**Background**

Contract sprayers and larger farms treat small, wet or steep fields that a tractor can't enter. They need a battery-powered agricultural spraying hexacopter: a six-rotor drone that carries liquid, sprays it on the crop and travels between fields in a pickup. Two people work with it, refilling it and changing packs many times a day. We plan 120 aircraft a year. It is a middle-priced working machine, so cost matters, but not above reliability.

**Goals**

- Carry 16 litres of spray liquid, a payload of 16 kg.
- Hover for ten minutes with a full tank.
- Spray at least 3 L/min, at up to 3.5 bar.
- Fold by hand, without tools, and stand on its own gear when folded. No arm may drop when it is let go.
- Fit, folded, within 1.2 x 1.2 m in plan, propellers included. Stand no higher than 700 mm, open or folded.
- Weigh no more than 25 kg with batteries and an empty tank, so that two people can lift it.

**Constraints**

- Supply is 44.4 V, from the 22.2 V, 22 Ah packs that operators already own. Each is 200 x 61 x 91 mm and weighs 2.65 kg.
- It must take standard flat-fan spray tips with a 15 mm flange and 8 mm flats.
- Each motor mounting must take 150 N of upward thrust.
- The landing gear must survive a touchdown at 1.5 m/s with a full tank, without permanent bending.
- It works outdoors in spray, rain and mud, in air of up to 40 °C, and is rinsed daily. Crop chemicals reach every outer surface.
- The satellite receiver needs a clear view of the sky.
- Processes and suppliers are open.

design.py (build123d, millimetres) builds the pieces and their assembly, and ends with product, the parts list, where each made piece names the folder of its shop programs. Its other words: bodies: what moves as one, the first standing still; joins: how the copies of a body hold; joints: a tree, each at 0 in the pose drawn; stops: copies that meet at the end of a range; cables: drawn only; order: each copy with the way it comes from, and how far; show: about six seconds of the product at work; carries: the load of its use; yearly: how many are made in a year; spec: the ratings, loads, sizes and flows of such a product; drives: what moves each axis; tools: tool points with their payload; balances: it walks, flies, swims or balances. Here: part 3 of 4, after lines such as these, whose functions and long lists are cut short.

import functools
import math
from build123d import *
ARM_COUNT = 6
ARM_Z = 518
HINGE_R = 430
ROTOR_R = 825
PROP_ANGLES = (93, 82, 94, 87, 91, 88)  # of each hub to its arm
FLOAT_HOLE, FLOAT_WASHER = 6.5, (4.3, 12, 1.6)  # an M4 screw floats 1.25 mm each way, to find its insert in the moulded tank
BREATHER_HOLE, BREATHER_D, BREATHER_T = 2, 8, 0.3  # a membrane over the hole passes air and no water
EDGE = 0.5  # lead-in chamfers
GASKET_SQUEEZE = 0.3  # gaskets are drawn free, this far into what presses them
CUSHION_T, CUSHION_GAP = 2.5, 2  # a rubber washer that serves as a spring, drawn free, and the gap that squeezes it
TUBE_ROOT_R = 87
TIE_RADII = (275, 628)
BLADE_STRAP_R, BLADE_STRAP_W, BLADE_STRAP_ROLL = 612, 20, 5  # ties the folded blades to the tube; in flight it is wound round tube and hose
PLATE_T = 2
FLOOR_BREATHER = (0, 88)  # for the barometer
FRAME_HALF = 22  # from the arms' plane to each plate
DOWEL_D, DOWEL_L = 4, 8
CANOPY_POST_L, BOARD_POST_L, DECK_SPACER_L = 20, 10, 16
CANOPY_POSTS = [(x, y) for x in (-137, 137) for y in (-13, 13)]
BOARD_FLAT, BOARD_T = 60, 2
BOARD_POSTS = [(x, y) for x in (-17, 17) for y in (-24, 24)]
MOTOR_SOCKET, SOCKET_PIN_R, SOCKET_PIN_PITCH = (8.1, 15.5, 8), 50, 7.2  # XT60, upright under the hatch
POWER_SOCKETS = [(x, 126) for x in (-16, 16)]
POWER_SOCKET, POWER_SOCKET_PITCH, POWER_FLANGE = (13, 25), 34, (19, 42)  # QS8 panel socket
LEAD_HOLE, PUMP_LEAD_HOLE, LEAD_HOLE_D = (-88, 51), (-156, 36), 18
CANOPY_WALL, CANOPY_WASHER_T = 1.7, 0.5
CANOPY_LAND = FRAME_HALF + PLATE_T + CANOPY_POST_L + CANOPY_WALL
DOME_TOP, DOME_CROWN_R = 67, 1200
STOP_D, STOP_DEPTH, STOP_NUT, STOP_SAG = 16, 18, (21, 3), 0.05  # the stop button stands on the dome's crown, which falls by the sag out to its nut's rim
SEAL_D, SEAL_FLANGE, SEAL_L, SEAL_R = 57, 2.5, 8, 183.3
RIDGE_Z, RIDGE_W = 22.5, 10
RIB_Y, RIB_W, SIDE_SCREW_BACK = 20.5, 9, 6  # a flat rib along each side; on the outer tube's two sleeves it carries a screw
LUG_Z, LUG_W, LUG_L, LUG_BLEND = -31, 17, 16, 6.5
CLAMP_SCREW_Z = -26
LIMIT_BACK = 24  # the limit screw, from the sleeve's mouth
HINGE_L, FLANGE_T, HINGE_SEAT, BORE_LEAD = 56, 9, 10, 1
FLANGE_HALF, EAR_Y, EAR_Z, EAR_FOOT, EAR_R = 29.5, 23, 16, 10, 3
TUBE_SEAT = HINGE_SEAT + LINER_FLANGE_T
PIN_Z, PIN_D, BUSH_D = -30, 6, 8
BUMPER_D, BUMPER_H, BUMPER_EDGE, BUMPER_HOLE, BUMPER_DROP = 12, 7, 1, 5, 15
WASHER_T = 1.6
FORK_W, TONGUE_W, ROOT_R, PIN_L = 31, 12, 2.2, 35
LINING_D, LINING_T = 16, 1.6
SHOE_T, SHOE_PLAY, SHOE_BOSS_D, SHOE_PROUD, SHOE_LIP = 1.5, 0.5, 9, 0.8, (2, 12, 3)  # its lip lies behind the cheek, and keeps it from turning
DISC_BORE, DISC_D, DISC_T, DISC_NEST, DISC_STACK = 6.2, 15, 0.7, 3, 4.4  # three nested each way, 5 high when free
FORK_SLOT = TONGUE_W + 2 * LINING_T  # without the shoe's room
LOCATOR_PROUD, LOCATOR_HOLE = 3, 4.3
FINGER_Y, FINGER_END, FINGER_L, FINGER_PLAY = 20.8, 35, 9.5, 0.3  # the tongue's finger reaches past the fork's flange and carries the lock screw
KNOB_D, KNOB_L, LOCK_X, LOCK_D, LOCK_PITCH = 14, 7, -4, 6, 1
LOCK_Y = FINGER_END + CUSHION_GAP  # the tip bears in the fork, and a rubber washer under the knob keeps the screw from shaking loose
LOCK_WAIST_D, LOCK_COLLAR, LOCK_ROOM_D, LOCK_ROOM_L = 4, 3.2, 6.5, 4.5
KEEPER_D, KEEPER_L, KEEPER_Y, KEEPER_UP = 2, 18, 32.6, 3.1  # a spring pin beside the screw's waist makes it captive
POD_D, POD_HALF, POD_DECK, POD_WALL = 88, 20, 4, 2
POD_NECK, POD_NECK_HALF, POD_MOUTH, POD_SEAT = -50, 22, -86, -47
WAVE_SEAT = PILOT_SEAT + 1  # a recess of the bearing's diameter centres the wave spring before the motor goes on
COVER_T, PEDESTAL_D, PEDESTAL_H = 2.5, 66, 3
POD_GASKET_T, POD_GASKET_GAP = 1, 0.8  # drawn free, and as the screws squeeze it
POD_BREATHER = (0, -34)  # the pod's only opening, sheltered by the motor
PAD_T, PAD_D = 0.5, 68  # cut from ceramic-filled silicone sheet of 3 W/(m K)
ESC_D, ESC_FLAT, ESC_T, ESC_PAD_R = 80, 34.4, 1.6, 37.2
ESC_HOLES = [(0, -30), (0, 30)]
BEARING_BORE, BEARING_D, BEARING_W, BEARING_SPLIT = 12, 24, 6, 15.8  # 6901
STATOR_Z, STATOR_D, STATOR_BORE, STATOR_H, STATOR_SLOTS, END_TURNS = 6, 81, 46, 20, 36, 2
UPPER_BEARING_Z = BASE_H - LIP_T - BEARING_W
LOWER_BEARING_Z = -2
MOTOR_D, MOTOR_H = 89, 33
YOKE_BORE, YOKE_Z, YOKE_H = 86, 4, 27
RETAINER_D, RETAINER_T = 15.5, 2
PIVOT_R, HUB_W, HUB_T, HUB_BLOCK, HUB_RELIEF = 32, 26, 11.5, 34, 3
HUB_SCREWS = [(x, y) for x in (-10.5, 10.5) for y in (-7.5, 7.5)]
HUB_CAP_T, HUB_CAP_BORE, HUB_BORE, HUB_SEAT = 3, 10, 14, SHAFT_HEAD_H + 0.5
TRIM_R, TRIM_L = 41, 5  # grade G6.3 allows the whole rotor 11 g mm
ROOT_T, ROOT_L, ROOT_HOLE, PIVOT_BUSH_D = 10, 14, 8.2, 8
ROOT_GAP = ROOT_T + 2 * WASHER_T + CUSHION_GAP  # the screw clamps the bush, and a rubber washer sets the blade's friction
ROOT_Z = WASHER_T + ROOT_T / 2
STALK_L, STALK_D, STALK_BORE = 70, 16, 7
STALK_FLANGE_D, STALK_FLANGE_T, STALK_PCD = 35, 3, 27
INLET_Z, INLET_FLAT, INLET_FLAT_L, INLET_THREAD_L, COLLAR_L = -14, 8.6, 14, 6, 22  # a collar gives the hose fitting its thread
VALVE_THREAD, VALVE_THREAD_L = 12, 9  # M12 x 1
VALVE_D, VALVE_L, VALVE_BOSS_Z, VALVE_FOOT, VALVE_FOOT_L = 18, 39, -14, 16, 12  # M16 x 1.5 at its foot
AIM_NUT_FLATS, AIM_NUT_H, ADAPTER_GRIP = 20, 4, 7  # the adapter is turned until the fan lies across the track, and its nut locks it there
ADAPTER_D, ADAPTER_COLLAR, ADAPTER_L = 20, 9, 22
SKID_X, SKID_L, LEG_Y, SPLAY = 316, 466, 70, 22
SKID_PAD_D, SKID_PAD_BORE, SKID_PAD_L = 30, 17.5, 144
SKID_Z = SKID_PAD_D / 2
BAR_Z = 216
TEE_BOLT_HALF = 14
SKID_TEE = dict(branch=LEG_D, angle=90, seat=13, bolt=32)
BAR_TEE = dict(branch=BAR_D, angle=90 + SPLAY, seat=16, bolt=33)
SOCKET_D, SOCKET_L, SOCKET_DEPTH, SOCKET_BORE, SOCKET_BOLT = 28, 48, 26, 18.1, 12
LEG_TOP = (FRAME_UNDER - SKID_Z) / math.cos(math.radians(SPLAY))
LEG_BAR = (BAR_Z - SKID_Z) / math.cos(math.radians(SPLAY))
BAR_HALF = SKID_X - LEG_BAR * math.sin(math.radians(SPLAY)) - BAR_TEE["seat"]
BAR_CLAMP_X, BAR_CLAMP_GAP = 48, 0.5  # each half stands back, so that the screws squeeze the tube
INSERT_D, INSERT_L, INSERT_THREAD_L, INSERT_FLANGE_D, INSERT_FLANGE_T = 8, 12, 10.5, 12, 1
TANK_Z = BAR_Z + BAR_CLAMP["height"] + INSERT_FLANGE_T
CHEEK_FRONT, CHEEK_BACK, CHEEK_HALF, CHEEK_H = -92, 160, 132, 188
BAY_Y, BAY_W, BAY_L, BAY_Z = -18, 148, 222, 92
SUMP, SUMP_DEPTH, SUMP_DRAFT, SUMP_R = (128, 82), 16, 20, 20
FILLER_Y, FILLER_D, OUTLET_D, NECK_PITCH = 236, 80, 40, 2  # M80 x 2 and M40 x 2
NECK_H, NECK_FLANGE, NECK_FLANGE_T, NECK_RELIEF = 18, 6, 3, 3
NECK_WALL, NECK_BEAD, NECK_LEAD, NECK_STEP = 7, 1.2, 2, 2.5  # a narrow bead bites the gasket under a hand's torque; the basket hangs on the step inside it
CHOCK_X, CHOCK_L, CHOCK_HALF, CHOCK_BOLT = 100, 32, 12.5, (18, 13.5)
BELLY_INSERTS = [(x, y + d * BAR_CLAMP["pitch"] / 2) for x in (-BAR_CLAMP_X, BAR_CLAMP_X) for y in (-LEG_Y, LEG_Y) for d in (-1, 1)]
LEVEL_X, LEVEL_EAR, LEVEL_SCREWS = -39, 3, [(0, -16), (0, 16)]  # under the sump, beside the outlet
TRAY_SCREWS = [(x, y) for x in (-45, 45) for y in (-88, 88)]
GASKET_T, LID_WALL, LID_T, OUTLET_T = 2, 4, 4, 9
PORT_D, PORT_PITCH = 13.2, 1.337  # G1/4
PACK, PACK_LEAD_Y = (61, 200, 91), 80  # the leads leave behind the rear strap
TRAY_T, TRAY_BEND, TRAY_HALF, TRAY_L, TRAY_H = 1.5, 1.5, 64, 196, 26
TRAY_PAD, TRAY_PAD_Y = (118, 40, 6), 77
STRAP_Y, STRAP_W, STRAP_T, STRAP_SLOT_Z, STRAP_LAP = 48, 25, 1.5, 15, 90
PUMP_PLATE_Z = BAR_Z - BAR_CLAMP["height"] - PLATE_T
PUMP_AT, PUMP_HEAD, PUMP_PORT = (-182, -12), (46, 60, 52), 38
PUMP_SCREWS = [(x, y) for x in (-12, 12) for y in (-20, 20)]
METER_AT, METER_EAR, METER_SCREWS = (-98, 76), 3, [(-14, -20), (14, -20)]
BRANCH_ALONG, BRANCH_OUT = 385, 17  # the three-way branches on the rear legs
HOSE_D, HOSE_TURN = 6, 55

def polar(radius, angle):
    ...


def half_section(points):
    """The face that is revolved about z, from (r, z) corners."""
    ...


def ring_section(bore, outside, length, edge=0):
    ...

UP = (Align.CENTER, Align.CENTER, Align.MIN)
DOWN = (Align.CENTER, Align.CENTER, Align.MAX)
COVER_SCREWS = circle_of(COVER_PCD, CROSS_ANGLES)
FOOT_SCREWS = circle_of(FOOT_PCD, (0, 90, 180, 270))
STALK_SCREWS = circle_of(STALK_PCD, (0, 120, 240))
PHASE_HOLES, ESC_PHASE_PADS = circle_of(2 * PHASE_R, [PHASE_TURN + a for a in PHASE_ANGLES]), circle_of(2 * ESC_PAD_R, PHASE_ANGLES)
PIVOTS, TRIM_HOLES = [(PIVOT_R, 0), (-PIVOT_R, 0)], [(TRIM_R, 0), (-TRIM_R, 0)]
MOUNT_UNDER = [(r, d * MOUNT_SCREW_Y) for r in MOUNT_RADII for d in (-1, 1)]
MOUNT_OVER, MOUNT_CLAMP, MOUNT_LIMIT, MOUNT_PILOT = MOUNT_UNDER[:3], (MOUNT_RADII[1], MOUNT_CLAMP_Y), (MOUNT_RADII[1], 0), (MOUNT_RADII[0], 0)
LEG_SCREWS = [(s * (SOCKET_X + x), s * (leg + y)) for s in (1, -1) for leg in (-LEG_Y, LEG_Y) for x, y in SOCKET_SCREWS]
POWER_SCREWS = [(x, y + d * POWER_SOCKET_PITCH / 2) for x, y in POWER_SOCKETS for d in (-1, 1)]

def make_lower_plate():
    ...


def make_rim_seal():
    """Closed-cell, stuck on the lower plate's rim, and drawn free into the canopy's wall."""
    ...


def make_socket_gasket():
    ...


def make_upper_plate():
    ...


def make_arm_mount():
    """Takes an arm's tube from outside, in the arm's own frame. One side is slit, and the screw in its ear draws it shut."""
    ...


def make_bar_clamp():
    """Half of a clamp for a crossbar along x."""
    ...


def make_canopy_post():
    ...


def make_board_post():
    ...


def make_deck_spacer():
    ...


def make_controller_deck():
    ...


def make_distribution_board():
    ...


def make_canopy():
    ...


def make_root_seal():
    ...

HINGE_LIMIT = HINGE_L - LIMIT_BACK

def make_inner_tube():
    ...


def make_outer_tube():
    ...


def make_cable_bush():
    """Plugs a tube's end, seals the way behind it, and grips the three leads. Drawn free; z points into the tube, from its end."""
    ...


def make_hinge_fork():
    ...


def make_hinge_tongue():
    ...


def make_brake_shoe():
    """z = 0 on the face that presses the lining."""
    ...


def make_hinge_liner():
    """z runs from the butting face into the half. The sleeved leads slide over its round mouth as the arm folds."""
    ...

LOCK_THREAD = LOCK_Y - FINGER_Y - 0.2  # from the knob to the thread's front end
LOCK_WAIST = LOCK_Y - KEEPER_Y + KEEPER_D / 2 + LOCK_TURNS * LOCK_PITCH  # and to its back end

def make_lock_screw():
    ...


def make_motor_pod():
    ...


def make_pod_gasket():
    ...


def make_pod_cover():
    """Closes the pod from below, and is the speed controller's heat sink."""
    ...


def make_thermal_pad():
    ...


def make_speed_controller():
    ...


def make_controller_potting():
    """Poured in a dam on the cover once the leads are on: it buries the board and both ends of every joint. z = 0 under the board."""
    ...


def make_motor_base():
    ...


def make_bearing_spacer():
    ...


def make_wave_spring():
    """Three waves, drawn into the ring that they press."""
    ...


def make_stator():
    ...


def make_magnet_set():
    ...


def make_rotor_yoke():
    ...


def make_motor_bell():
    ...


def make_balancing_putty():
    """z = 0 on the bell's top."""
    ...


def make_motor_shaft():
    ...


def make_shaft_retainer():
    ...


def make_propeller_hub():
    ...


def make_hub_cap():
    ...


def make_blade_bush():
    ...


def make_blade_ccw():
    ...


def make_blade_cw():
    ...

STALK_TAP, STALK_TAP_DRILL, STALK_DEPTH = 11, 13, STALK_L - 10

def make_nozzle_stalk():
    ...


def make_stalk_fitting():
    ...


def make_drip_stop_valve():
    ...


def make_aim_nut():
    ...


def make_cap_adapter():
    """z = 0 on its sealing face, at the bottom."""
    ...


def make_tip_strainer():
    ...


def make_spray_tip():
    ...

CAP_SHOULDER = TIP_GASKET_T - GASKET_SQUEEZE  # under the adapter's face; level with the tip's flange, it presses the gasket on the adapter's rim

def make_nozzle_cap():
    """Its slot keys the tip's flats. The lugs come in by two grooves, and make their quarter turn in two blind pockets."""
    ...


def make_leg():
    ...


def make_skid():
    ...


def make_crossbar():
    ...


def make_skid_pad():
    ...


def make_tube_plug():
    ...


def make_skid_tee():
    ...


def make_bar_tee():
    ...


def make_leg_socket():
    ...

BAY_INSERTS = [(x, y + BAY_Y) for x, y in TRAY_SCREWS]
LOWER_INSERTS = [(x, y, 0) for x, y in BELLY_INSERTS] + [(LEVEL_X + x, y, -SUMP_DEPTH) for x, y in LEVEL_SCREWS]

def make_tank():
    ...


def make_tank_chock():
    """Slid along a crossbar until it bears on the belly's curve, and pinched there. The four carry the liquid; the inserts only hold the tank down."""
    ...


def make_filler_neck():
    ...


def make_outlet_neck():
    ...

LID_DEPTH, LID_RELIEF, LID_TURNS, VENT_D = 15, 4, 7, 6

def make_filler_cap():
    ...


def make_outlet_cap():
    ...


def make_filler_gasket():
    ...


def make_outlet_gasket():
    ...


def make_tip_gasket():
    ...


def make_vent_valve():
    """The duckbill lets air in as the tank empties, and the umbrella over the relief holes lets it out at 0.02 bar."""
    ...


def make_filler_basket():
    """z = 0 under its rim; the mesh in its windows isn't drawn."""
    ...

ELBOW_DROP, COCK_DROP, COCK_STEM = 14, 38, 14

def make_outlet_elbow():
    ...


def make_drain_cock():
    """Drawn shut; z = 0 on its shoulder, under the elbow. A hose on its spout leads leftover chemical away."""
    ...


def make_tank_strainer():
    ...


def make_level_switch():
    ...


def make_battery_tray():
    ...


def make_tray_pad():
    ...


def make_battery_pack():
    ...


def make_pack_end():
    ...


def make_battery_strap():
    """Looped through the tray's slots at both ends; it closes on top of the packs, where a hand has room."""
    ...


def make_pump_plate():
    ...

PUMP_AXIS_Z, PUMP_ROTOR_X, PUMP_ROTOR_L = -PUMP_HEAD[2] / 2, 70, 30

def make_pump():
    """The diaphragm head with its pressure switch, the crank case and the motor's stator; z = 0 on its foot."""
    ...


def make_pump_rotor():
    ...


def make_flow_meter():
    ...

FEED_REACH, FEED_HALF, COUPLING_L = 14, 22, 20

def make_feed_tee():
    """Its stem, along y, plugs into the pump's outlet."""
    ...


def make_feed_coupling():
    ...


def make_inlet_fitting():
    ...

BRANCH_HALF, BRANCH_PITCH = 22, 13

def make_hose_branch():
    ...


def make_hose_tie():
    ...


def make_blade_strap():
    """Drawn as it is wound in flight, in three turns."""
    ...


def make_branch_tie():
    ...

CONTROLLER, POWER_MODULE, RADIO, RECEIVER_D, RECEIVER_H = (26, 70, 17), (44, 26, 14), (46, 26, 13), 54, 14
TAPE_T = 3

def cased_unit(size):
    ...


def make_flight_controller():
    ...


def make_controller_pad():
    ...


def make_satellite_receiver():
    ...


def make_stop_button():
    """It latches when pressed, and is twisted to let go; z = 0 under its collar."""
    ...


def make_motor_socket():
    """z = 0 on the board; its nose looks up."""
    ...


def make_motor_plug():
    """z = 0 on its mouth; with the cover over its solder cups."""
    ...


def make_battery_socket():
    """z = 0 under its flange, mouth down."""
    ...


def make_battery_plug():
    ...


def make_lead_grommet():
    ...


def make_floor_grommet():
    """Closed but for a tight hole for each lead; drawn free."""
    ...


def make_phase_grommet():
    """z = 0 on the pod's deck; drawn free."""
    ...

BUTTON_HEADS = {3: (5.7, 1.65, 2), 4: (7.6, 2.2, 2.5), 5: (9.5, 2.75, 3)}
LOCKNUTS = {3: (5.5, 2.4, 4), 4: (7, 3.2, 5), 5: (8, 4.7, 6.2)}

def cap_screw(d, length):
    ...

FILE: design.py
@functools.cache
def button_screw(d, length):
    across, high, key = BUTTON_HEADS[d]
    with BuildPart() as screw:
        revolve(half_section([(0, -length), (d / 2, -length), (d / 2, 0), (across / 2, 0), (across / 2, 0.15 * high), (0.45 * across, 0.4 * high), (0.24 * across, high), (0, high)]))
        with BuildSketch(Plane.XY.offset(high)):
            RegularPolygon(key / 2, 6, major_radius=False)
        extrude(amount=-0.6 * high, mode=Mode.SUBTRACT)
    return screw.part


@functools.cache
def locknut(d):
    flats, body, high = LOCKNUTS[d]
    with BuildPart() as nut:
        with BuildSketch():
            RegularPolygon(flats / 2, 6, major_radius=False)
        extrude(amount=body)
        Cylinder(0.45 * flats, high, align=UP)
        Hole(d / 2)
    return nut.part


@functools.cache
def ring(bore, outside, length):
    with BuildPart() as part:
        revolve(half_section(ring_section(bore, outside, length)))
    return part.part


@functools.cache
def set_screw(d, length):
    with BuildPart() as screw:
        Cylinder(d / 2, length, align=DOWN)
        with BuildSketch():
            RegularPolygon(d / 4, 6, major_radius=False)
        extrude(amount=-d / 2, mode=Mode.SUBTRACT)
    return screw.part


def make_disc_springs():
    """The stack as it is pressed: two nests, rim to rim."""
    r, big, nest, half = DISC_BORE / 2, DISC_D / 2, DISC_NEST * DISC_T, DISC_STACK / 2
    with BuildPart() as stack:
        revolve(half_section([(r, 0), (big, half - nest), (big, half + nest), (r, DISC_STACK), (r, DISC_STACK - nest), (big - 0.5, half), (r, nest)]))
    return stack.part


def make_fold_bumper():
    """z = 0 under its head; the stem is drawn free."""
    with BuildPart() as bumper:
        Cylinder(BUMPER_D / 2, BUMPER_H, align=UP)
        fillet(bumper.edges().sort_by(Axis.Z)[-1], BUMPER_EDGE)
        Cylinder((BUMPER_HOLE + GASKET_SQUEEZE) / 2, FLANGE_T - 1, align=DOWN)
    return bumper.part


def make_dowel():
    with BuildPart() as dowel:
        revolve(half_section(ring_section(0, DOWEL_D, DOWEL_L, 0.4)))
    return dowel.part


def make_insert():
    """A blind nut; z = 0 on its flange's outer face. Its knurl isn't drawn"""
    with BuildPart() as insert:
        Cylinder(INSERT_FLANGE_D / 2, INSERT_FLANGE_T, align=DOWN)
        Cylinder(INSERT_D / 2, INSERT_L, align=DOWN)
        Cylinder(2, INSERT_THREAD_L, align=DOWN, mode=Mode.SUBTRACT)
    return insert.part


def make_hinge_pin():
    with BuildPart() as pin:
        r = PIN_D / 2 - 0.015
        revolve(half_section([(0, 4.5), (5, 4.5), (5, 0), (r, 0), (r, -PIN_L), (2.5, -PIN_L), (2.5, -PIN_L - 9.5), (0, -PIN_L - 9.5)]))
        with BuildSketch(Plane.XY.offset(4.5)):
            RegularPolygon(1.5, 6, major_radius=False)
        extrude(amount=-2.5, mode=Mode.SUBTRACT)
    return pin.part


# ======== Places

FLIP, TO_X, TO_Y, FROM_X, FROM_Y = Rot(180, 0, 0), Rot(0, 90, 0), Rot(-90, 0, 0), Rot(0, -90, 0), Rot(90, 0, 0)
CENTRE = Pos(0, 0, ARM_Z)
ARMS = [Rot(0, 0, 60 * k) * CENTRE for k in range(ARM_COUNT)]
HINGES = [arm * Pos(HINGE_R, 0, 0) for arm in ARMS]
PODS = [arm * Pos(ROTOR_R, 0, 0) for arm in ARMS]
MOTORS = [pod * Pos(0, 0, POD_HALF) for pod in PODS]
HUBS = [motor * Pos(0, 0, MOTOR_H) * Rot(0, 0, angle) for motor, angle in zip(MOTORS, PROP_ANGLES)]
BLADES = [[hub * Rot(0, 0, a) * Pos(PIVOT_R, 0, HUB_T + ROOT_Z) for a in (0, 180)] for hub in HUBS]
ALL_BLADES = [blade for pair in BLADES for blade in pair]
COVERS = [pod * Pos(0, 0, -POD_HALF - POD_GASKET_GAP - COVER_T) for pod in PODS]
ESCS = [cover * Pos(0, 0, COVER_T + PEDESTAL_H + PAD_T) for cover in COVERS]
VALVES = [cover * Pos(0, 0, -STALK_L) for cover in COVERS]
TIPS = [valve * Pos(0, 0, ADAPTER_GRIP - VALVE_L - ADAPTER_L) * Rot(0, 0, -60 * k) for k, valve in enumerate(VALVES)]  # every fan lies across the track
HOSE_SIDES = (1, 1, -1, -1, -1, 1)  # each hose lies toward the filler end
LEGS = [Rot(0, 0, a) * Pos(SKID_X, y, SKID_Z) * Rot(0, -SPLAY, 0) for a in (0, 180) for y in (-LEG_Y, LEG_Y)]
SKIDS = [Rot(0, 0, a) * Pos(SKID_X, 0, SKID_Z) * Rot(0, -SPLAY, 0) * TO_Y for a in (0, 180)]
SKID_TEES = [leg * Plane(origin=(0, 0, 0), x_dir=(0, 1, 0), z_dir=(1, 0, 0)).location for leg in LEGS]
BAR_TEES = [leg * Plane(origin=(0, 0, LEG_BAR), x_dir=(0, 0, -1), z_dir=(0, 1, 0)).location for leg in LEGS]
LEG_SOCKETS = [leg * Pos(0, 0, LEG_TOP - SOCKET_L) for leg in LEGS]
TEE_BOLTS = [tee_at * Pos(x, y, 0) for tees, kind in ((SKID_TEES, SKID_TEE), (BAR_TEES, BAR_TEE)) for tee_at in tees for x, y in ((0, 0), polar(kind["bolt"], kind["angle"]))]
BAR_CLAMPS = [Pos(x, y, BAR_Z) for x in (-BAR_CLAMP_X, BAR_CLAMP_X) for y in (-LEG_Y, LEG_Y)]
CHOCKS = [Pos(0, y, BAR_Z) * Rot(0, 0, a) * Pos(CHOCK_X, 0, 0) for y in (-LEG_Y, LEG_Y) for a in (0, 180)]
CHOCK_BOLTS = [chock_at * Pos(CHOCK_BOLT[0], 0, CHOCK_BOLT[1]) * TO_Y for chock_at in CHOCKS]
TANK = Pos(0, 0, TANK_Z)
FILLER = TANK * Pos(0, FILLER_Y, CHEEK_H + NECK_H + GASKET_T - GASKET_SQUEEZE)
OUTLET = TANK * Pos(0, 0, -SUMP_DEPTH - NECK_H - GASKET_T + GASKET_SQUEEZE) * FLIP
ELBOW = OUTLET * Pos(0, 0, OUTLET_T) * FLIP * Rot(0, 0, 90)
TRAY = TANK * Pos(0, BAY_Y, BAY_Z + INSERT_FLANGE_T)
PACKS = [TRAY * Pos(d * PACK[0] / 2, 0, TRAY_T + TRAY_PAD[2]) for d in (-1, 1)]
PUMP, METER = Pos(*PUMP_AT, PUMP_PLATE_Z), Pos(*METER_AT, PUMP_PLATE_Z)
FEED = PUMP * Pos(0, -PUMP_PORT - FEED_REACH, PUMP_AXIS_Z)
BRANCHES = [LEGS[k] * Pos(BRANCH_OUT, 0, BRANCH_ALONG) for k in (1, 2)]
FLOOR, ROOF = CENTRE * Pos(0, 0, -FRAME_HALF), CENTRE * Pos(0, 0, FRAME_HALF + PLATE_T)
BOARD = FLOOR * Pos(0, 0, BOARD_POST_L)
DECK = BOARD * Pos(0, 0, BOARD_T + DECK_SPACER_L)
FLIGHT = DECK * Pos(0, 0, PLATE_T + TAPE_T)
MOTOR_SOCKETS = [Rot(0, 0, 60 * k) * BOARD * Pos(SOCKET_PIN_R, 0, BOARD_T) for k in range(ARM_COUNT)]
INLETS = FLOOR * Pos(0, 0, POD_GASKET_GAP)  # the battery sockets stand on their gaskets
PINS = [hinge * Pos(0, 0, PIN_Z) for hinge in HINGES]
MODULE, RADIO_AT = FLOOR * Pos(0, -106, 0), ROOF * Pos(0, 108, 0)
# The compass lies as far from all feeds as the canopy allows, and these are twisted or laced: it feels under 1 uT in a hover, of the Earth's 25 across.
RECEIVER = ROOF * Pos(0, -122, 0)  # the controller takes off what is left, by the current that the speed controllers report
STOP, STOP_NUT_AT = [CENTRE * Pos(0, 0, z) for z in (DOME_TOP - STOP_SAG / 2, DOME_TOP - CANOPY_WALL - STOP_SAG - STOP_NUT[1])]
LEVEL = TANK * Pos(LEVEL_X, 0, -SUMP_DEPTH - INSERT_FLANGE_T)
INSERT_PLACES = [Pos(x, y, z - INSERT_FLANGE_T) * FLIP for x, y, z in LOWER_INSERTS] + [Pos(x, y, BAY_Z + INSERT_FLANGE_T) for x, y in BAY_INSERTS]  # in the tank's own frame


def spread(frames, points, z=0, turn=Location()):
    return [frame * Pos(x, y, z) * turn for frame in frames for x, y in points]


if __name__ == "__main__":
    arm_mount, bar_clamp, canopy_post, board_post, deck_spacer = make_arm_mount(), make_bar_clamp(), make_canopy_post(), make_board_post(), make_deck_spacer()
    inner_tube, outer_tube, root_seal, fork, tongue = make_inner_tube(), make_outer_tube(), make_root_seal(), make_hinge_fork(), make_hinge_tongue()
    lock_screw, hinge_pin, dowel, hose_tie, branch_tie = make_lock_screw(), make_hinge_pin(), make_dowel(), make_hose_tie(), make_branch_tie()
    pod, pod_gasket, cover, thermal_pad, esc = make_motor_pod(), make_pod_gasket(), make_pod_cover(), make_thermal_pad(), make_speed_controller()
    base, spacer, wave_spring, stator, magnets, yoke = make_motor_base(), make_bearing_spacer(), make_wave_spring(), make_stator(), make_magnet_set(), make_rotor_yoke()
    bell, shaft, retainer, hub, hub_cap, blade_bush = make_motor_bell(), make_motor_shaft(), make_shaft_retainer(), make_propeller_hub(), make_hub_cap(), make_blade_bush()
    blade_ccw, blade_cw, stalk, fitting, valve = make_blade_ccw(), make_blade_cw(), make_nozzle_stalk(), make_stalk_fitting(), make_drip_stop_valve()

    aim_nut, adapter, tip_strainer, tip_gasket, tip, nozzle_cap = make_aim_nut(), make_cap_adapter(), make_tip_strainer(), make_tip_gasket(), make_spray_tip(), make_nozzle_cap()
    leg, skid, crossbar, skid_pad, tube_plug = make_leg(), make_skid(), make_crossbar(), make_skid_pad(), make_tube_plug()
    skid_tee, bar_tee, leg_socket, hose_branch, coupling = make_skid_tee(), make_bar_tee(), make_leg_socket(), make_hose_branch(), make_feed_coupling()
    tray_pad, pack, pack_end, strap = make_tray_pad(), make_battery_pack(), make_pack_end(), make_battery_strap()
    motor_socket, motor_plug, battery_socket, battery_plug = make_motor_socket(), make_motor_plug(), make_battery_socket(), make_battery_plug()
    insert, phase_grommet, cable_bush, chock = make_insert(), make_phase_grommet(), make_cable_bush(), make_tank_chock()
    liner, shoe, disc_springs, bumper, potting, putty = make_hinge_liner(), make_brake_shoe(), make_disc_springs(), make_fold_bumper(), make_controller_potting(), make_balancing_putty()
    socket_gasket, breather, float_washer, blade_strap = make_socket_gasket(), ring(0, BREATHER_D, BREATHER_T), ring(*FLOAT_WASHER), make_blade_strap()
    bearing_seats = (LOWER_BEARING_Z, UPPER_BEARING_Z)
    mouths = (HINGE_R - HINGE_L + LUG_L / 2, HINGE_R + HINGE_L - LUG_L / 2, ROTOR_R + POD_MOUTH + LUG_L / 2)
    limits = (HINGE_R - HINGE_LIMIT, HINGE_R + HINGE_LIMIT, ROTOR_R + POD_MOUTH + LIMIT_BACK)
    side_screws = (HINGE_R + HINGE_L - SIDE_SCREW_BACK, ROTOR_R + POD_MOUTH + SIDE_SCREW_BACK)

    assembly = Compound(children=[
        FLOOR * Pos(0, 0, -PLATE_T) * make_lower_plate(),  # Lower plate-1
        ROOF * Pos(0, 0, -PLATE_T) * make_upper_plate(),  # Upper plate-1
        *[a * arm_mount for a in ARMS],  # Arm mount
        *[p * button_screw(4, 8) for p in spread(ARMS, MOUNT_UNDER, -FRAME_HALF - PLATE_T, FLIP) + spread(ARMS, MOUNT_OVER, FRAME_HALF + PLATE_T)],  # Mount screw
        *[p * cap_screw(4, 35) for p in spread(ARMS, [MOUNT_CLAMP], FRAME_HALF + PLATE_T)],  # Root clamp screw
        *[p * button_screw(3, 8) for p in spread(ARMS, [MOUNT_LIMIT], FRAME_HALF + PLATE_T)],  # Root limit screw
        CENTRE * make_canopy(),  # Canopy-1
        STOP * make_stop_button(),  # Stop button-1
        STOP_NUT_AT * ring(STOP_D, *STOP_NUT),  # Button nut-1
        *[p * canopy_post for p in spread([ROOF], CANOPY_POSTS)],  # Canopy post
        *[p * ring(3.2, 7, CANOPY_WASHER_T) for p in spread([CENTRE], CANOPY_POSTS, CANOPY_LAND)],  # Canopy washer
        *[p * button_screw(3, 8) for p in spread([CENTRE], CANOPY_POSTS, CANOPY_LAND + CANOPY_WASHER_T)],  # Canopy screw
        *[p * button_screw(3, 8) for p in spread([ROOF], CANOPY_POSTS, -PLATE_T, FLIP)],  # Post screw
        *[a * Pos(SEAL_R, 0, 0) * TO_X * root_seal for a in ARMS],  # Root seal
        FLOOR * make_rim_seal(),  # Rim seal-1

        *[p * board_post for p in spread([FLOOR], BOARD_POSTS)],  # Board post
        *[p * button_screw(3, 6) for p in spread([FLOOR], BOARD_POSTS, -PLATE_T, FLIP)],  # Board post screw
        BOARD * make_distribution_board(),  # Distribution board-1
        *[p * motor_socket for p in MOTOR_SOCKETS],  # Motor socket
        *[p * Pos(0, 0, MOTOR_SOCKET[2]) * motor_plug for p in MOTOR_SOCKETS],  # Motor plug
        *[p * deck_spacer for p in spread([BOARD], BOARD_POSTS, BOARD_T)],  # Deck spacer
        DECK * make_controller_deck(),  # Controller deck-1
        *[p * button_screw(3, 25) for p in spread([DECK], BOARD_POSTS, PLATE_T)],  # Deck screw
        DECK * Pos(0, 0, PLATE_T) * make_controller_pad(),  # Controller pad-1
        FLIGHT * make_flight_controller(),  # Flight controller-1
        MODULE * cased_unit(POWER_MODULE),  # Power module-1
        RADIO_AT * cased_unit(RADIO),  # Radio receiver-1
        RECEIVER * make_satellite_receiver(),  # Satellite receiver-1
        *[p * socket_gasket for p in spread([FLOOR], POWER_SOCKETS)],  # Socket gasket
        *[p * battery_socket for p in spread([INLETS], POWER_SOCKETS)],  # Battery socket
        *[p * button_screw(3, 8) for p in spread([FLOOR], POWER_SCREWS, -PLATE_T, FLIP)],  # Socket screw
        *[p * battery_plug for p in spread([INLETS], POWER_SOCKETS, -8)],  # Battery plug
        FLOOR * Pos(*LEAD_HOLE, -PLATE_T) * make_floor_grommet(),  # Floor grommet-1
        Pos(*PUMP_LEAD_HOLE, PUMP_PLATE_Z) * make_lead_grommet(),  # Lead grommet-1
        *[p * breather for p in spread(MOTORS, [POD_BREATHER]) + spread([FLOOR], [FLOOR_BREATHER])],  # Breather patch

        *[a * Pos(TUBE_ROOT_R, 0, 0) * inner_tube for a in ARMS],  # Inner tube
        *[h * fork for h in HINGES],  # Hinge fork
        *[h * tongue for h in HINGES],  # Hinge tongue
        *[h * turn * liner for h in HINGES for turn in (FROM_X, TO_X)],  # Hinge liner
        *[p * Pos(0, -TONGUE_W / 2, 0) * TO_Y * ring(PIN_D + 0.03, BUSH_D, TONGUE_W) for p in PINS],  # Hinge bush
        *[p * Pos(0, y, 0) * TO_Y * ring(PIN_D + 0.2, LINING_D, LINING_T) for p in PINS for y in (-FORK_SLOT / 2, TONGUE_W / 2)],  # Friction lining
        *[p * Pos(0, -FORK_SLOT / 2, 0) * FROM_Y * shoe for p in PINS],  # Brake shoe
        *[p * Pos(0, -FORK_W / 2 - SHOE_PROUD, 0) * FROM_Y * disc_springs for p in PINS],  # Disc spring stack
        *[p * Pos(0, -FORK_W / 2 - SHOE_PROUD - DISC_STACK, 0) * FROM_Y * hinge_pin for p in PINS],  # Hinge pin
        *[p * Pos(0, FORK_W / 2, 0) * TO_Y * locknut(5) for p in PINS],  # Hinge nut
        *[p * Pos(0, 0, -BUMPER_DROP) * FROM_X * bumper for p in PINS],  # Fold bumper
        *[h * Pos(LOCATOR_PROUD - DOWEL_L, -EAR_Y, EAR_Z) * TO_X * dowel for h in HINGES],  # Locating pin
        *[h * Pos(LOCK_X, FINGER_END, EAR_Z) * TO_Y * ring(6.4, 12, CUSHION_T) for h in HINGES],  # Lock washer
        *[h * Pos(LOCK_X, LOCK_Y, EAR_Z) * TO_Y * lock_screw for h in HINGES],  # Lock screw
        *[h * Pos(-FINGER_L, KEEPER_Y, EAR_Z + KEEPER_UP) * TO_X * ring(KEEPER_D - 0.8, KEEPER_D, KEEPER_L) for h in HINGES],  # Keeper pin
        *[h * Pos(TUBE_SEAT, 0, 0) * outer_tube for h in HINGES],  # Outer tube
        *[a * end * TO_X * cable_bush for a in ARMS for end in (Pos(TUBE_ROOT_R, 0, 0), Pos(ROTOR_R + POD_SEAT, 0, 0) * Rot(0, 0, 180))],  # Cable bush
        *[a * Pos(x, -LUG_W / 2, CLAMP_SCREW_Z) * FROM_Y * cap_screw(4, 16) for a in ARMS for x in mouths],  # Clamp screw
        *[a * Pos(x, 0, RIDGE_Z) * button_screw(3, 6) for a in ARMS for x in limits],  # Limit screw
        *[a * Pos(x, 0, 0) * turn * Pos(0, 0, RIB_Y) * button_screw(3, 4) for a in ARMS for x in side_screws for turn in (TO_Y, FROM_Y)],  # Side screw
        *[a * Pos(r, 0, 0) * Rot(s * HOSE_TURN, 0, 0) * TO_X * hose_tie for a, s in zip(ARMS, HOSE_SIDES) for r in TIE_RADII],  # Hose tie
        *[a * Pos(BLADE_STRAP_R, 0, 0) * Rot(s * HOSE_TURN, 0, 0) * TO_X * blade_strap for a, s in zip(ARMS, HOSE_SIDES)],  # Blade strap

        *[p * pod for p in PODS],  # Motor pod
        *[p * phase_grommet for p in spread(MOTORS, PHASE_HOLES)],  # Phase grommet
        *[c * Pos(0, 0, COVER_T) * pod_gasket for c in COVERS],  # Pod gasket
        *[c * cover for c in COVERS],  # Pod cover
        *[p * button_screw(3, 10) for p in spread(COVERS, COVER_SCREWS, 0, FLIP)],  # Cover screw
        *[e * Pos(0, 0, -PAD_T) * thermal_pad for e in ESCS],  # Thermal pad
        *[e * esc for e in ESCS],  # Speed controller
        *[p * button_screw(3, 6) for p in spread(ESCS, ESC_HOLES, ESC_T)],  # Controller screw
        *[e * potting for e in ESCS],  # Controller potting

        *[m * base for m in MOTORS],  # Motor base
        *[p * button_screw(4, 12) for p in spread(MOTORS, FOOT_SCREWS, -POD_DECK, FLIP)],  # Motor screw
        *[m * Pos(0, 0, STATOR_Z) * stator for m in MOTORS],  # Stator
        *[m * Pos(0, 0, z) * ring(BEARING_SPLIT + 0.2, BEARING_D, BEARING_W) for m in MOTORS for z in bearing_seats],  # Bearing outer ring
        *[m * Pos(0, 0, z) * ring(BEARING_BORE, BEARING_SPLIT, BEARING_W) for m in MOTORS for z in bearing_seats],  # Bearing inner ring
        *[m * Pos(0, 0, LOWER_BEARING_Z + BEARING_W) * spacer for m in MOTORS],  # Bearing spacer
        *[m * Pos(0, 0, -WAVE_SEAT) * wave_spring for m in MOTORS],  # Wave spring
        *[h * bell for h in HUBS],  # Motor bell
        *[h * shaft for h in HUBS],  # Motor shaft
        *[m * Pos(0, 0, YOKE_Z) * yoke for m in MOTORS],  # Rotor yoke
        *[m * Pos(0, 0, STATOR_Z) * magnets for m in MOTORS],  # Magnet set
        *[h * Rot(0, 0, a) * putty for h in HUBS for a in (0, 180)],  # Balancing putty
        *[m * Pos(0, 0, LOWER_BEARING_Z - RETAINER_T) * retainer for m in MOTORS],  # Shaft retainer
        *[m * Pos(0, 0, LOWER_BEARING_Z - RETAINER_T) * FLIP * button_screw(5, 10) for m in MOTORS],  # Retainer screw

        *[h * hub for h in HUBS],  # Propeller hub
        *[p * set_screw(4, TRIM_L) for p in spread(HUBS, TRIM_HOLES, HUB_RELIEF, FLIP)],  # Trim screw
        *[h * Pos(0, 0, HUB_T + ROOT_GAP) * hub_cap for h in HUBS],  # Hub cap
        *[p * cap_screw(3, 35) for p in spread(HUBS, HUB_SCREWS, HUB_T + ROOT_GAP + HUB_CAP_T)],  # Hub screw
        *[b * Pos(0, 0, -ROOT_Z) * blade_bush for b in ALL_BLADES],  # Blade bush
        *[b * Pos(0, 0, z) * ring(8.4, 16, WASHER_T) for b in ALL_BLADES for z in (-ROOT_Z, ROOT_T / 2)],  # Blade washer
        *[b * Pos(0, 0, ROOT_Z) * ring(8.4, 16, CUSHION_T) for b in ALL_BLADES],  # Blade cushion
        *[b * Pos(0, 0, ROOT_GAP - ROOT_Z + HUB_CAP_T) * button_screw(5, 25) for b in ALL_BLADES],  # Blade screw
        *[b * blade_ccw for pair in BLADES[0::2] for b in pair],  # Blade CCW
        *[b * blade_cw for pair in BLADES[1::2] for b in pair],  # Blade CW

        *[c * stalk for c in COVERS],  # Nozzle stalk
        *[p * button_screw(3, 8) for p in spread(COVERS, STALK_SCREWS, -STALK_FLANGE_T, FLIP)],  # Stalk screw
        *[c * Pos(-INLET_FLAT, 0, INLET_Z) * FROM_X * fitting for c in COVERS],  # Stalk fitting
        *[v * valve for v in VALVES],  # Drip-stop valve
        *[t * Pos(0, 0, ADAPTER_L) * aim_nut for t in TIPS],  # Aiming nut
        *[t * adapter for t in TIPS],  # Cap adapter
        *[t * tip_strainer for t in TIPS],  # Tip strainer
        *[t * Pos(0, 0, -CAP_SHOULDER) * tip_gasket for t in TIPS],  # Tip gasket
        *[t * Pos(0, 0, -CAP_SHOULDER) * tip for t in TIPS],  # Spray tip
        *[t * nozzle_cap for t in TIPS],  # Nozzle cap

        *[s * Pos(0, 0, -SKID_L / 2) * skid for s in SKIDS],  # Skid
        *[s * turn * Pos(0, 0, SKID_L / 2 - SKID_PAD_L) * skid_pad for s in SKIDS for turn in (Location(), FLIP)],  # Skid pad
        *[s * turn * Pos(0, 0, SKID_L / 2) * tube_plug for s in SKIDS for turn in (Location(), FLIP)],  # Tube plug
        *[p * Pos(0, 0, SKID_TEE["seat"]) * leg for p in LEGS],  # Leg
        *[p * skid_tee for p in SKID_TEES],  # Skid tee
        *[p * bar_tee for p in BAR_TEES],  # Bar tee
        *[Pos(-BAR_HALF, y, BAR_Z) * TO_X * crossbar for y in (-LEG_Y, LEG_Y)],  # Crossbar
        *[p * Pos(0, 0, TEE_BOLT_HALF) * button_screw(3, 35) for p in TEE_BOLTS],  # Tee bolt
        *[p * Pos(0, 0, -TEE_BOLT_HALF) * FLIP * locknut(3) for p in TEE_BOLTS],  # Tee nut
        *[p * leg_socket for p in LEG_SOCKETS],  # Leg socket
        *[p * Pos(0, SOCKET_D / 2, SOCKET_BOLT) * TO_Y * cap_screw(3, 35) for p in LEG_SOCKETS],  # Leg bolt
        *[p * Pos(0, -SOCKET_D / 2, SOCKET_BOLT) * FROM_Y * locknut(3) for p in LEG_SOCKETS],  # Leg nut
        *[p * button_screw(4, 10) for p in spread([FLOOR], LEG_SCREWS)],  # Leg screw

        TANK * make_tank(),  # Tank-1
        TANK * Pos(0, FILLER_Y, CHEEK_H) * make_filler_neck(),  # Filler neck-1
        TANK * Pos(0, 0, -SUMP_DEPTH) * FLIP * make_outlet_neck(),  # Outlet neck-1
        *[TANK * p * insert for p in INSERT_PLACES],  # Tank insert
        *[p * turn * bar_clamp for turn in (Location(), FLIP) for p in BAR_CLAMPS],  # Bar clamp
        *[p * float_washer for p in spread([Location()], BELLY_INSERTS, PUMP_PLATE_Z, FLIP)],  # Tank washer
        *[p * cap_screw(4, 40) for p in spread([Location()], BELLY_INSERTS, PUMP_PLATE_Z - FLOAT_WASHER[2], FLIP)],  # Tank screw
        *[p * chock for p in CHOCKS],  # Tank chock
        *[p * Pos(0, 0, CHOCK_HALF) * button_screw(3, 30) for p in CHOCK_BOLTS],  # Chock bolt
        *[p * Pos(0, 0, -CHOCK_HALF) * FLIP * locknut(3) for p in CHOCK_BOLTS],  # Chock nut
        TANK * Pos(0, FILLER_Y, CHEEK_H + NECK_H - NECK_STEP) * make_filler_basket(),  # Filler basket-1
        FILLER * make_filler_cap(),  # Filler cap-1
        FILLER * Pos(0, 0, -GASKET_T) * make_filler_gasket(),  # Filler gasket-1
        FILLER * Pos(0, 0, LID_T) * make_vent_valve(),  # Vent valve-1
        OUTLET * make_outlet_cap(),  # Outlet cap-1
        OUTLET * Pos(0, 0, -GASKET_T) * make_outlet_gasket(),  # Outlet gasket-1
        OUTLET * FLIP * make_tank_strainer(),  # Tank strainer-1
        ELBOW * make_outlet_elbow(),  # Outlet elbow-1
        ELBOW * Pos(0, 0, -COCK_DROP) * make_drain_cock(),  # Drain cock-1
        LEVEL * make_level_switch(),  # Level switch-1
        *[p * button_screw(4, 10) for p in spread([LEVEL], LEVEL_SCREWS, -LEVEL_EAR, FLIP)],  # Switch screw
        Pos(0, 0, PUMP_PLATE_Z) * make_pump_plate(),  # Pump plate-1
        PUMP * make_pump(),  # Pump-1
        PUMP * Pos(PUMP_ROTOR_X, 0, PUMP_AXIS_Z) * TO_X * make_pump_rotor(),  # Pump rotor-1
        *[p * button_screw(4, 10) for p in spread([PUMP], PUMP_SCREWS, PLATE_T)],  # Pump screw
        METER * make_flow_meter(),  # Flow meter-1
        *[p * button_screw(3, 10) for p in spread([METER], METER_SCREWS, -METER_EAR, FLIP)],  # Meter bolt
        *[p * locknut(3) for p in spread([METER], METER_SCREWS, PLATE_T)],  # Meter nut
        FEED * make_feed_tee(),  # Feed tee-1
        *[FEED * turn * Pos(0, 0, FEED_HALF) * coupling for turn in (TO_X, FROM_X)],  # Feed coupling
        PUMP * Pos(0, PUMP_PORT, PUMP_AXIS_Z) * TO_Y * make_inlet_fitting(),  # Inlet fitting-1
        *[p * hose_branch for p in BRANCHES],  # Hose branch
        *[p * Pos(-BRANCH_OUT, 0, -BRANCH_HALF / 2) * branch_tie for p in BRANCHES],  # Branch tie

        TRAY * make_battery_tray(),  # Battery tray-1
        *[p * float_washer for p in spread([TRAY], TRAY_SCREWS, TRAY_T)],  # Tray washer
        *[p * button_screw(4, 10) for p in spread([TRAY], TRAY_SCREWS, TRAY_T + FLOAT_WASHER[2])],  # Tray screw
        *[TRAY * Rot(0, 0, a) * Pos(0, TRAY_PAD_Y, TRAY_T) * tray_pad for a in (180, 0)],  # Tray pad
        *[p * pack for p in PACKS],  # Battery pack
        *[p * Pos(0, -PACK[1] / 2, PACK[2] / 2) * pack_end for p in PACKS],  # Pack end guard
        *[TRAY * Pos(0, d * STRAP_Y, 0) * strap for d in (-1, 1)],  # Battery strap
    ])


# ======== Product

def copies(piece, count, first=1):
    return [f"{piece}-{n}" for n in range(first, first + count)]


def of_arm(k, piece, count=1):
    """The copies of a piece that belong to arm k."""
    return copies(piece, count, k * count + 1)


def point(frame, x=0, y=0, z=0):
    return [round(v, 3) for v in (frame * Pos(x, y, z)).position]


def heading(frame, x=0, y=0, z=0):
    return [round(v, 5) for v in ((frame * Pos(x, y, z)).position - frame.position).normalized()]


def made(name, material, finish, **more):
    return name, dict(folder=name.lower().replace(" ", "_"), material=material, finish=finish, **more)


def bought(name, what, finish=None, **more):
    more.update({"material": "stainless steel 304"} if what.startswith("ISO") else {})
    return name, dict(bought=what, **({"finish": finish} if finish else {}), **more)


def thread(male, d, pitch, start, end):
    return {"male": male, "d": d, "pitch": pitch, "from": list(start), "to": list(end)}


AL, BLACK, CARBON, NYLON, STEEL = "aluminium 6061-T6", "#1d1d1f anodised", "#2e292b paint", "#1f1f21 plastic", "stainless steel 303"
STRONG_AL = "aluminium 7075-T6"
MILKY, PORTS = "#eeebe5 plastic", (("Filler", FILLER_D), ("Outlet", OUTLET_D))
MOTOR = "frameless brushless outrunner motor 8120, sensorless, 36 slots, 42 magnets, 100 rpm/V, 44 V 2600 W"
PUMP_UNIT = "diaphragm pump with brushless motor, controller and pressure switch, 44 V 60 W, 5 L/min, 3.5 bar, IP67"
SCREWS = {"ISO4026 M4x5": ["Trim"], "ISO7380 M3x4": ["Side"], "ISO7380 M3x6": ["Board post", "Limit", "Controller"], "ISO7380 M3x8": ["Canopy", "Post", "Socket", "Stalk", "Root limit"], "ISO7380 M3x10": ["Cover"], "ISO7380 M3x25": ["Deck"],
          "ISO7380 M4x8": ["Mount"], "ISO7380 M4x10": ["Leg", "Pump", "Tray", "Switch"], "ISO7380 M4x12": ["Motor"], "ISO7380 M5x10": ["Retainer"], "ISO7380 M5x25": ["Blade"],
          "ISO4762 M3x35": ["Hub"], "ISO4762 M4x16": ["Clamp"], "ISO4762 M4x35": ["Root clamp"], "ISO4762 M4x40": ["Tank"]}
# Liquid thread lock cracks ASA and ABS, and the motor's screws pass through the pod's deck
SCREW_LOCKS = {"Canopy": "nylon patch", "Switch": "nylon patch", "Motor": "thread lock, and sealant under the head"}
PIECES = dict([
    made("Lower plate", STRONG_AL, CARBON), made("Upper plate", STRONG_AL, CARBON), made("Controller deck", AL, CARBON),
    made("Arm mount", AL, BLACK), made("Canopy post", AL, BLACK), made("Board post", AL, BLACK), made("Deck spacer", AL, BLACK),
    made("Canopy", "ASA", "#f5f5f1 plastic"), made("Root seal", "rubber EPDM", "black rubber"),
    made("Rim seal", "foam", "#303030 plastic"), made("Socket gasket", "rubber EPDM", "black rubber"),
    made("Distribution board", "FR4", "#16181a plastic"), made("Controller pad", "foam", "#303030 plastic"),
    made("Inner tube", STRONG_AL, "#2e292b anodised"), made("Outer tube", STRONG_AL, "#2e292b anodised"), made("Cable bush", "rubber EPDM", "black rubber"),
    made("Hinge fork", STRONG_AL, BLACK), made("Hinge liner", "acetal (POM)", NYLON), made("Brake shoe", STEEL, "stainless steel"),
    made("Hinge tongue", STRONG_AL, BLACK, threads=[thread(False, LOCK_D, LOCK_PITCH, (LOCK_X, FINGER_END - LOCK_ROOM_L, EAR_Z), (LOCK_X, FINGER_Y, EAR_Z))]),
    made("Lock screw", "stainless steel 420", "blackened steel", threads=[thread(True, LOCK_D, LOCK_PITCH, (0, 0, -LOCK_WAIST), (0, 0, EDGE - LOCK_THREAD))]),
    made("Motor pod", AL, BLACK), made("Pod gasket", "rubber EPDM", "black rubber"), made("Pod cover", AL, BLACK), made("Thermal pad", "silicone", "#9aa3ad plastic"),
    made("Speed controller", "FR4", "#1c5a2e plastic"),
    made("Motor base", AL, BLACK), made("Bearing spacer", AL, "aluminium"), made("Motor bell", AL, BLACK),
    made("Motor shaft", STEEL, "stainless steel"), made("Shaft retainer", STEEL, "stainless steel"), made("Rotor yoke", "mild steel S235", "#17191a paint"),
    made("Propeller hub", AL, BLACK), made("Hub cap", AL, BLACK), made("Blade bush", STEEL, "stainless steel"),
    made("Blade CCW", "PA6-GF30", "#38353a plastic"), made("Blade CW", "PA6-GF30", "#38353a plastic"),
    made("Nozzle stalk", AL, BLACK, threads=[thread(False, VALVE_THREAD, 1, (0, 0, -STALK_L), (0, 0, STALK_TAP - STALK_L))]),
    made("Tip gasket", "rubber EPDM", "black rubber"),
    made("Skid", AL, BLACK), made("Leg", STRONG_AL, BLACK), made("Crossbar", STRONG_AL, BLACK), made("Skid pad", "foam", "#2b2b2d plastic"),
    made("Skid tee", "PA12", NYLON), made("Bar tee", "PA12", NYLON), made("Leg socket", AL, BLACK), made("Bar clamp", AL, BLACK),
    made("Tank", "HDPE", MILKY), made("Tank chock", "PA12", NYLON),
    *[made(f"{port} neck", "HDPE", MILKY, threads=[thread(True, d, NECK_PITCH, (0, 0, NECK_H), (0, 0, NECK_FLANGE_T + NECK_RELIEF))]) for port, d in PORTS],
    *[made(f"{port} cap", "acetal (POM)", MILKY, threads=[thread(False, d, NECK_PITCH, (0, 0, -LID_DEPTH), (0, 0, -LID_RELIEF))]) for port, d in PORTS],
    made("Filler gasket", "rubber EPDM", "black rubber"), made("Outlet gasket", "rubber EPDM", "black rubber"),
    made("Pump plate", STRONG_AL, BLACK), made("Battery tray", "aluminium 5052-H32", BLACK), made("Tray pad", "foam", "#303030 plastic"),

    bought("Stator", MOTOR, "copper", material="electrical steel M270-35A", grams=330),
    bought("Magnet set", MOTOR, "nickel", material="neodymium", grams=70),
    bought("Bearing outer ring", "BEARING 6901 2RS, stainless, rubber-sealed"), bought("Bearing inner ring", "BEARING 6901 2RS, stainless, rubber-sealed"),
    bought("Wave spring", "wave spring washer for a 24 mm bearing seat, 19.5 x 23.5 x 0.4, 2.4 free, 65 N at 1.6", "stainless steel", material="stainless spring steel 301", grams=0.4, flexible=True),
    bought("Keeper pin", "ISO 8752 spring pin 2 x 18, stainless", "stainless steel", grams=0.3),
    bought("Hinge pin", "ISO 7379 shoulder screw 6 x 35, M5, stainless", "stainless steel", grams=12,
           threads=[thread(True, 5, 0.8, (0, 0, -PIN_L), (0, 0, -PIN_L - 9.5))]),
    bought("Hinge bush", "polymer plain bush 6 x 8 x 12", "#55585c plastic", material="acetal (POM)", grams=0.4),
    bought("Friction lining", "moulded friction washer 6.2 x 16 x 1.6, friction 0.35", "#3a332c plastic", material="phenolic laminate", grams=0.5),
    bought("Disc spring stack", "six DIN 2093 disc springs 15 x 6.2 x 0.7, three nested each way, 5 free, 1600 N at 4.4", "stainless steel", material="stainless spring steel 301", grams=4.8),
    bought("Fold bumper", "push-in polyurethane bumper 12 x 7 for a 5 mm hole, 90 Shore A", "black rubber", material="TPU", grams=1.1),
    bought("Controller potting", "two-part silicone potting compound, 1.0 g/cm3", "#3c3e42 rubber", material="silicone", grams=20),
    bought("Balancing putty", "two-part epoxy balancing putty, 2.5 g/cm3", "#2f5f9e plastic", material="resin", grams=0.35),
    bought("Breather patch", "membrane vent on a self-adhesive polyester ring, 8 mm, IP67", "#1b1c1e plastic", material="PET", grams=0.02),
    *[bought(f"{name} washer", "DIN 7349 thick washer M4, 4.3 x 12 x 1.6", "stainless steel", material="stainless steel 304", grams=1.2) for name in ("Tank", "Tray")],
    bought("Blade washer", "NYLON M8", NYLON), bought("Canopy washer", "NYLON M3"),
    bought("Lock washer", "rubber washer 6.4 x 12 x 2.5, 60 Shore A", "black rubber", material="rubber EPDM", grams=0.2),
    bought("Blade cushion", "rubber washer 8.4 x 16 x 2.5, 60 Shore A", "black rubber", material="rubber EPDM", grams=0.4),

    bought("Tank insert", "blind knurled M4 heat-set insert with flange, for an 8 mm hole", "brass", material="brass C360", grams=4.5, threads=[thread(False, 4, 0.7, (0, 0, 0), (0, 0, -INSERT_THREAD_L))]),
    bought("Locating pin", "ISO 8745 grooved pin 4 x 8, stainless", "stainless steel", grams=0.8),
    bought("Leg bolt", "ISO4762 M3x35"), bought("Tee bolt", "ISO7380 M3x35", "blackened steel"),
    bought("Hinge nut", "ISO7040 M5"), bought("Tee nut", "ISO10511 M3", "blackened steel"), bought("Leg nut", "ISO10511 M3"),
    bought("Chock bolt", "ISO7380 M3x30", "blackened steel"), bought("Chock nut", "ISO10511 M3", "blackened steel"), bought("Meter bolt", "ISO7380 M3x10"), bought("Meter nut", "ISO10511 M3"),
    *[bought(f"{name} screw", f"{size} with {SCREW_LOCKS.get(name, 'thread lock')}") for size, names in SCREWS.items() for name in names],
    bought("Hose tie", "cable tie 3.6 x 200", NYLON, material="PA6", grams=0.7, flexible=True),
    bought("Branch tie", "cable tie 3.6 x 150", NYLON, material="PA6", grams=0.5, flexible=True),
    bought("Tube plug", "rubber plug for 18 x 1.5 tube", NYLON, material="rubber EPDM", grams=1.5),
    bought("Phase grommet", "rubber grommet for a 4.5 mm hole", "black rubber", material="rubber EPDM", grams=0.1),
    bought("Floor grommet", "cable entry grommet for an 18 mm hole and five leads of 2 to 2.5 mm, IP66", "black rubber", material="rubber EPDM", grams=2),
    bought("Lead grommet", "rubber grommet for an 18 mm hole", "black rubber", material="rubber EPDM", grams=1),
    bought("Stalk fitting", "push-in fitting M6 for 6 mm hose, with sealing ring", "#27508f plastic", material="acetal (POM)", grams=5, threads=[thread(True, 6, 1, (0, 0, 0), (0, 0, -INLET_THREAD_L))]),
    bought("Drip-stop valve", "nozzle body with diaphragm check valve, opens at 0.5 bar, M12 x 1 inlet with sealing ring", NYLON, material="acetal (POM)", grams=24,
           threads=[thread(True, VALVE_THREAD, 1, (0, 0, 0), (0, 0, VALVE_THREAD_L)), thread(True, VALVE_FOOT, 1.5, (0, 0, -VALVE_L), (0, 0, VALVE_FOOT_L - VALVE_L))]),
    bought("Aiming nut", "sealing lock nut M16 x 1.5", NYLON, material="acetal (POM)", grams=1, threads=[thread(False, VALVE_FOOT, 1.5, (0, 0, 0), (0, 0, AIM_NUT_H))]),
    bought("Cap adapter", "quarter-turn nozzle adapter, M16 x 1.5 inlet", NYLON, material="acetal (POM)", grams=5,
           threads=[thread(False, VALVE_FOOT, 1.5, (0, 0, ADAPTER_L), (0, 0, ADAPTER_L - ADAPTER_GRIP - 1.5))]),
    bought("Nozzle cap", "quarter-turn nozzle cap, slotted for flat-fan tips", "#0fa668 plastic", material="acetal (POM)", grams=7),
    bought("Tip strainer", "tip strainer, 100 mesh", "#c8c8c0 plastic", material="PP", grams=1.5),
    bought("Spray tip", "ceramic flat-fan spray tip 110-015", "#0fa668 plastic", material="ceramic", grams=2),
    bought("Vent valve", "two-way rubber breather, duckbill and umbrella, for a 6 mm hole", "black rubber", material="rubber EPDM", grams=0.8),
    bought("Filler basket", "filler basket strainer, 30 mesh, for a 66 mm neck", "#c8c8c0 plastic", material="PP", grams=12),
    bought("Tank strainer", "suction strainer, 50 mesh", "#c8c8c0 plastic", material="PP", grams=3),
    bought("Outlet elbow", "push-in elbow G1/4 for 12 mm hose, with a second port below and sealing ring", NYLON, material="acetal (POM)", grams=24, threads=[thread(True, PORT_D, PORT_PITCH, (0, 0, 0), (0, 0, OUTLET_T - 1))]),
    bought("Drain cock", "push-in stem ball cock, 12 mm, with hose spout", NYLON, material="acetal (POM)", grams=20),
    bought("Feed tee", "push-in stem tee, 10 mm", NYLON, material="acetal (POM)", grams=11),
    bought("Feed coupling", "push-in stem coupling for 10 mm hose", "#1788d0 plastic", material="acetal (POM)", grams=5),
    bought("Inlet fitting", "push-in stem adapter for 12 mm hose", NYLON, material="acetal (POM)", grams=6),
    bought("Hose branch", "push-in branch, one 10 mm to three 6 mm hoses", NYLON, material="acetal (POM)", grams=16),
    bought("Pump", PUMP_UNIT, NYLON, material="PA6-GF30", grams=318,
           threads=[thread(False, 4, 0.7, (x, y, 0), (x, y, -9)) for x, y in PUMP_SCREWS]),
    bought("Pump rotor", PUMP_UNIT, BLACK, material=AL, grams=70),
    bought("Flow meter", "Hall flow meter, 5 V, 0.3 to 6 L/min, with push-in ports for 12 mm hose", NYLON, material="acetal (POM)", grams=35),
    bought("Level switch", "capacitive liquid level sensor, 5 V", NYLON, material="ABS", grams=10),
    bought("Battery pack", "lithium polymer battery pack 6S 22.2 V 22 Ah 25C, with protection board and thermistor", "#8c887d plastic", material="lithium polymer", grams=2650),
    bought("Pack end guard", "self-adhesive foam bumper 52 x 75 x 1.5", "#1b1c1e plastic", material="foam", grams=1),
    bought("Battery strap", "hook-and-loop strap 25 x 500", NYLON, material="fabric", grams=12, flexible=True),
    bought("Blade strap", "hook-and-loop cinch strap 20 x 400, with eye", "#b3201a plastic", material="fabric", grams=8, flexible=True),
    bought("Battery socket", "QS8 anti-spark panel socket, 110 A, 360 A peak", "#d8a516 plastic", material="PA6", grams=20,
           threads=[thread(False, 3, 0.5, (0, d * POWER_SOCKET_PITCH / 2, 0), (0, d * POWER_SOCKET_PITCH / 2, 6)) for d in (-1, 1)]),
    bought("Battery plug", "QS8 anti-spark plug, 110 A, 360 A peak", "#d8a516 plastic", material="PA6", grams=18),
    bought("Motor socket", "XT60 upright board socket, 60 A", "#d8a516 plastic", material="PA6", grams=5),
    bought("Motor plug", "XT60 plug with cover, 60 A", "#d8a516 plastic", material="PA6", grams=4),
    bought("Flight controller", "flight controller with gyroscopes, accelerometers, barometer and safety-switch input, 5 V 3 W", BLACK, material=AL, grams=85),
    bought("Power module", "power module 60 V to 5 V 3 A, with battery monitor and fuse", BLACK, material=AL, grams=35),
    bought("Radio receiver", "radio receiver 2.4 GHz, 5 V", NYLON, material="ABS", grams=16),
    bought("Satellite receiver", "GNSS receiver with compass, 5 V", NYLON, material="ABS", grams=40),
    bought("Stop button", "latching stop button, twist to release, for a 16 mm hole, IP67, with sealing ring", "#b3201a plastic", material="PA6", grams=15,
           threads=[thread(True, STOP_D, 1, (0, 0, 0), (0, 0, -STOP_DEPTH))]),
    bought("Button nut", "panel nut M16 x 1", NYLON, material="PA6", grams=1, threads=[thread(False, STOP_D, 1, (0, 0, 0), (0, 0, STOP_NUT[1]))]),
])

BODIES, JOINS, JOINTS, STOPS, DRIVES = {"frame": []}, [], [], [], []
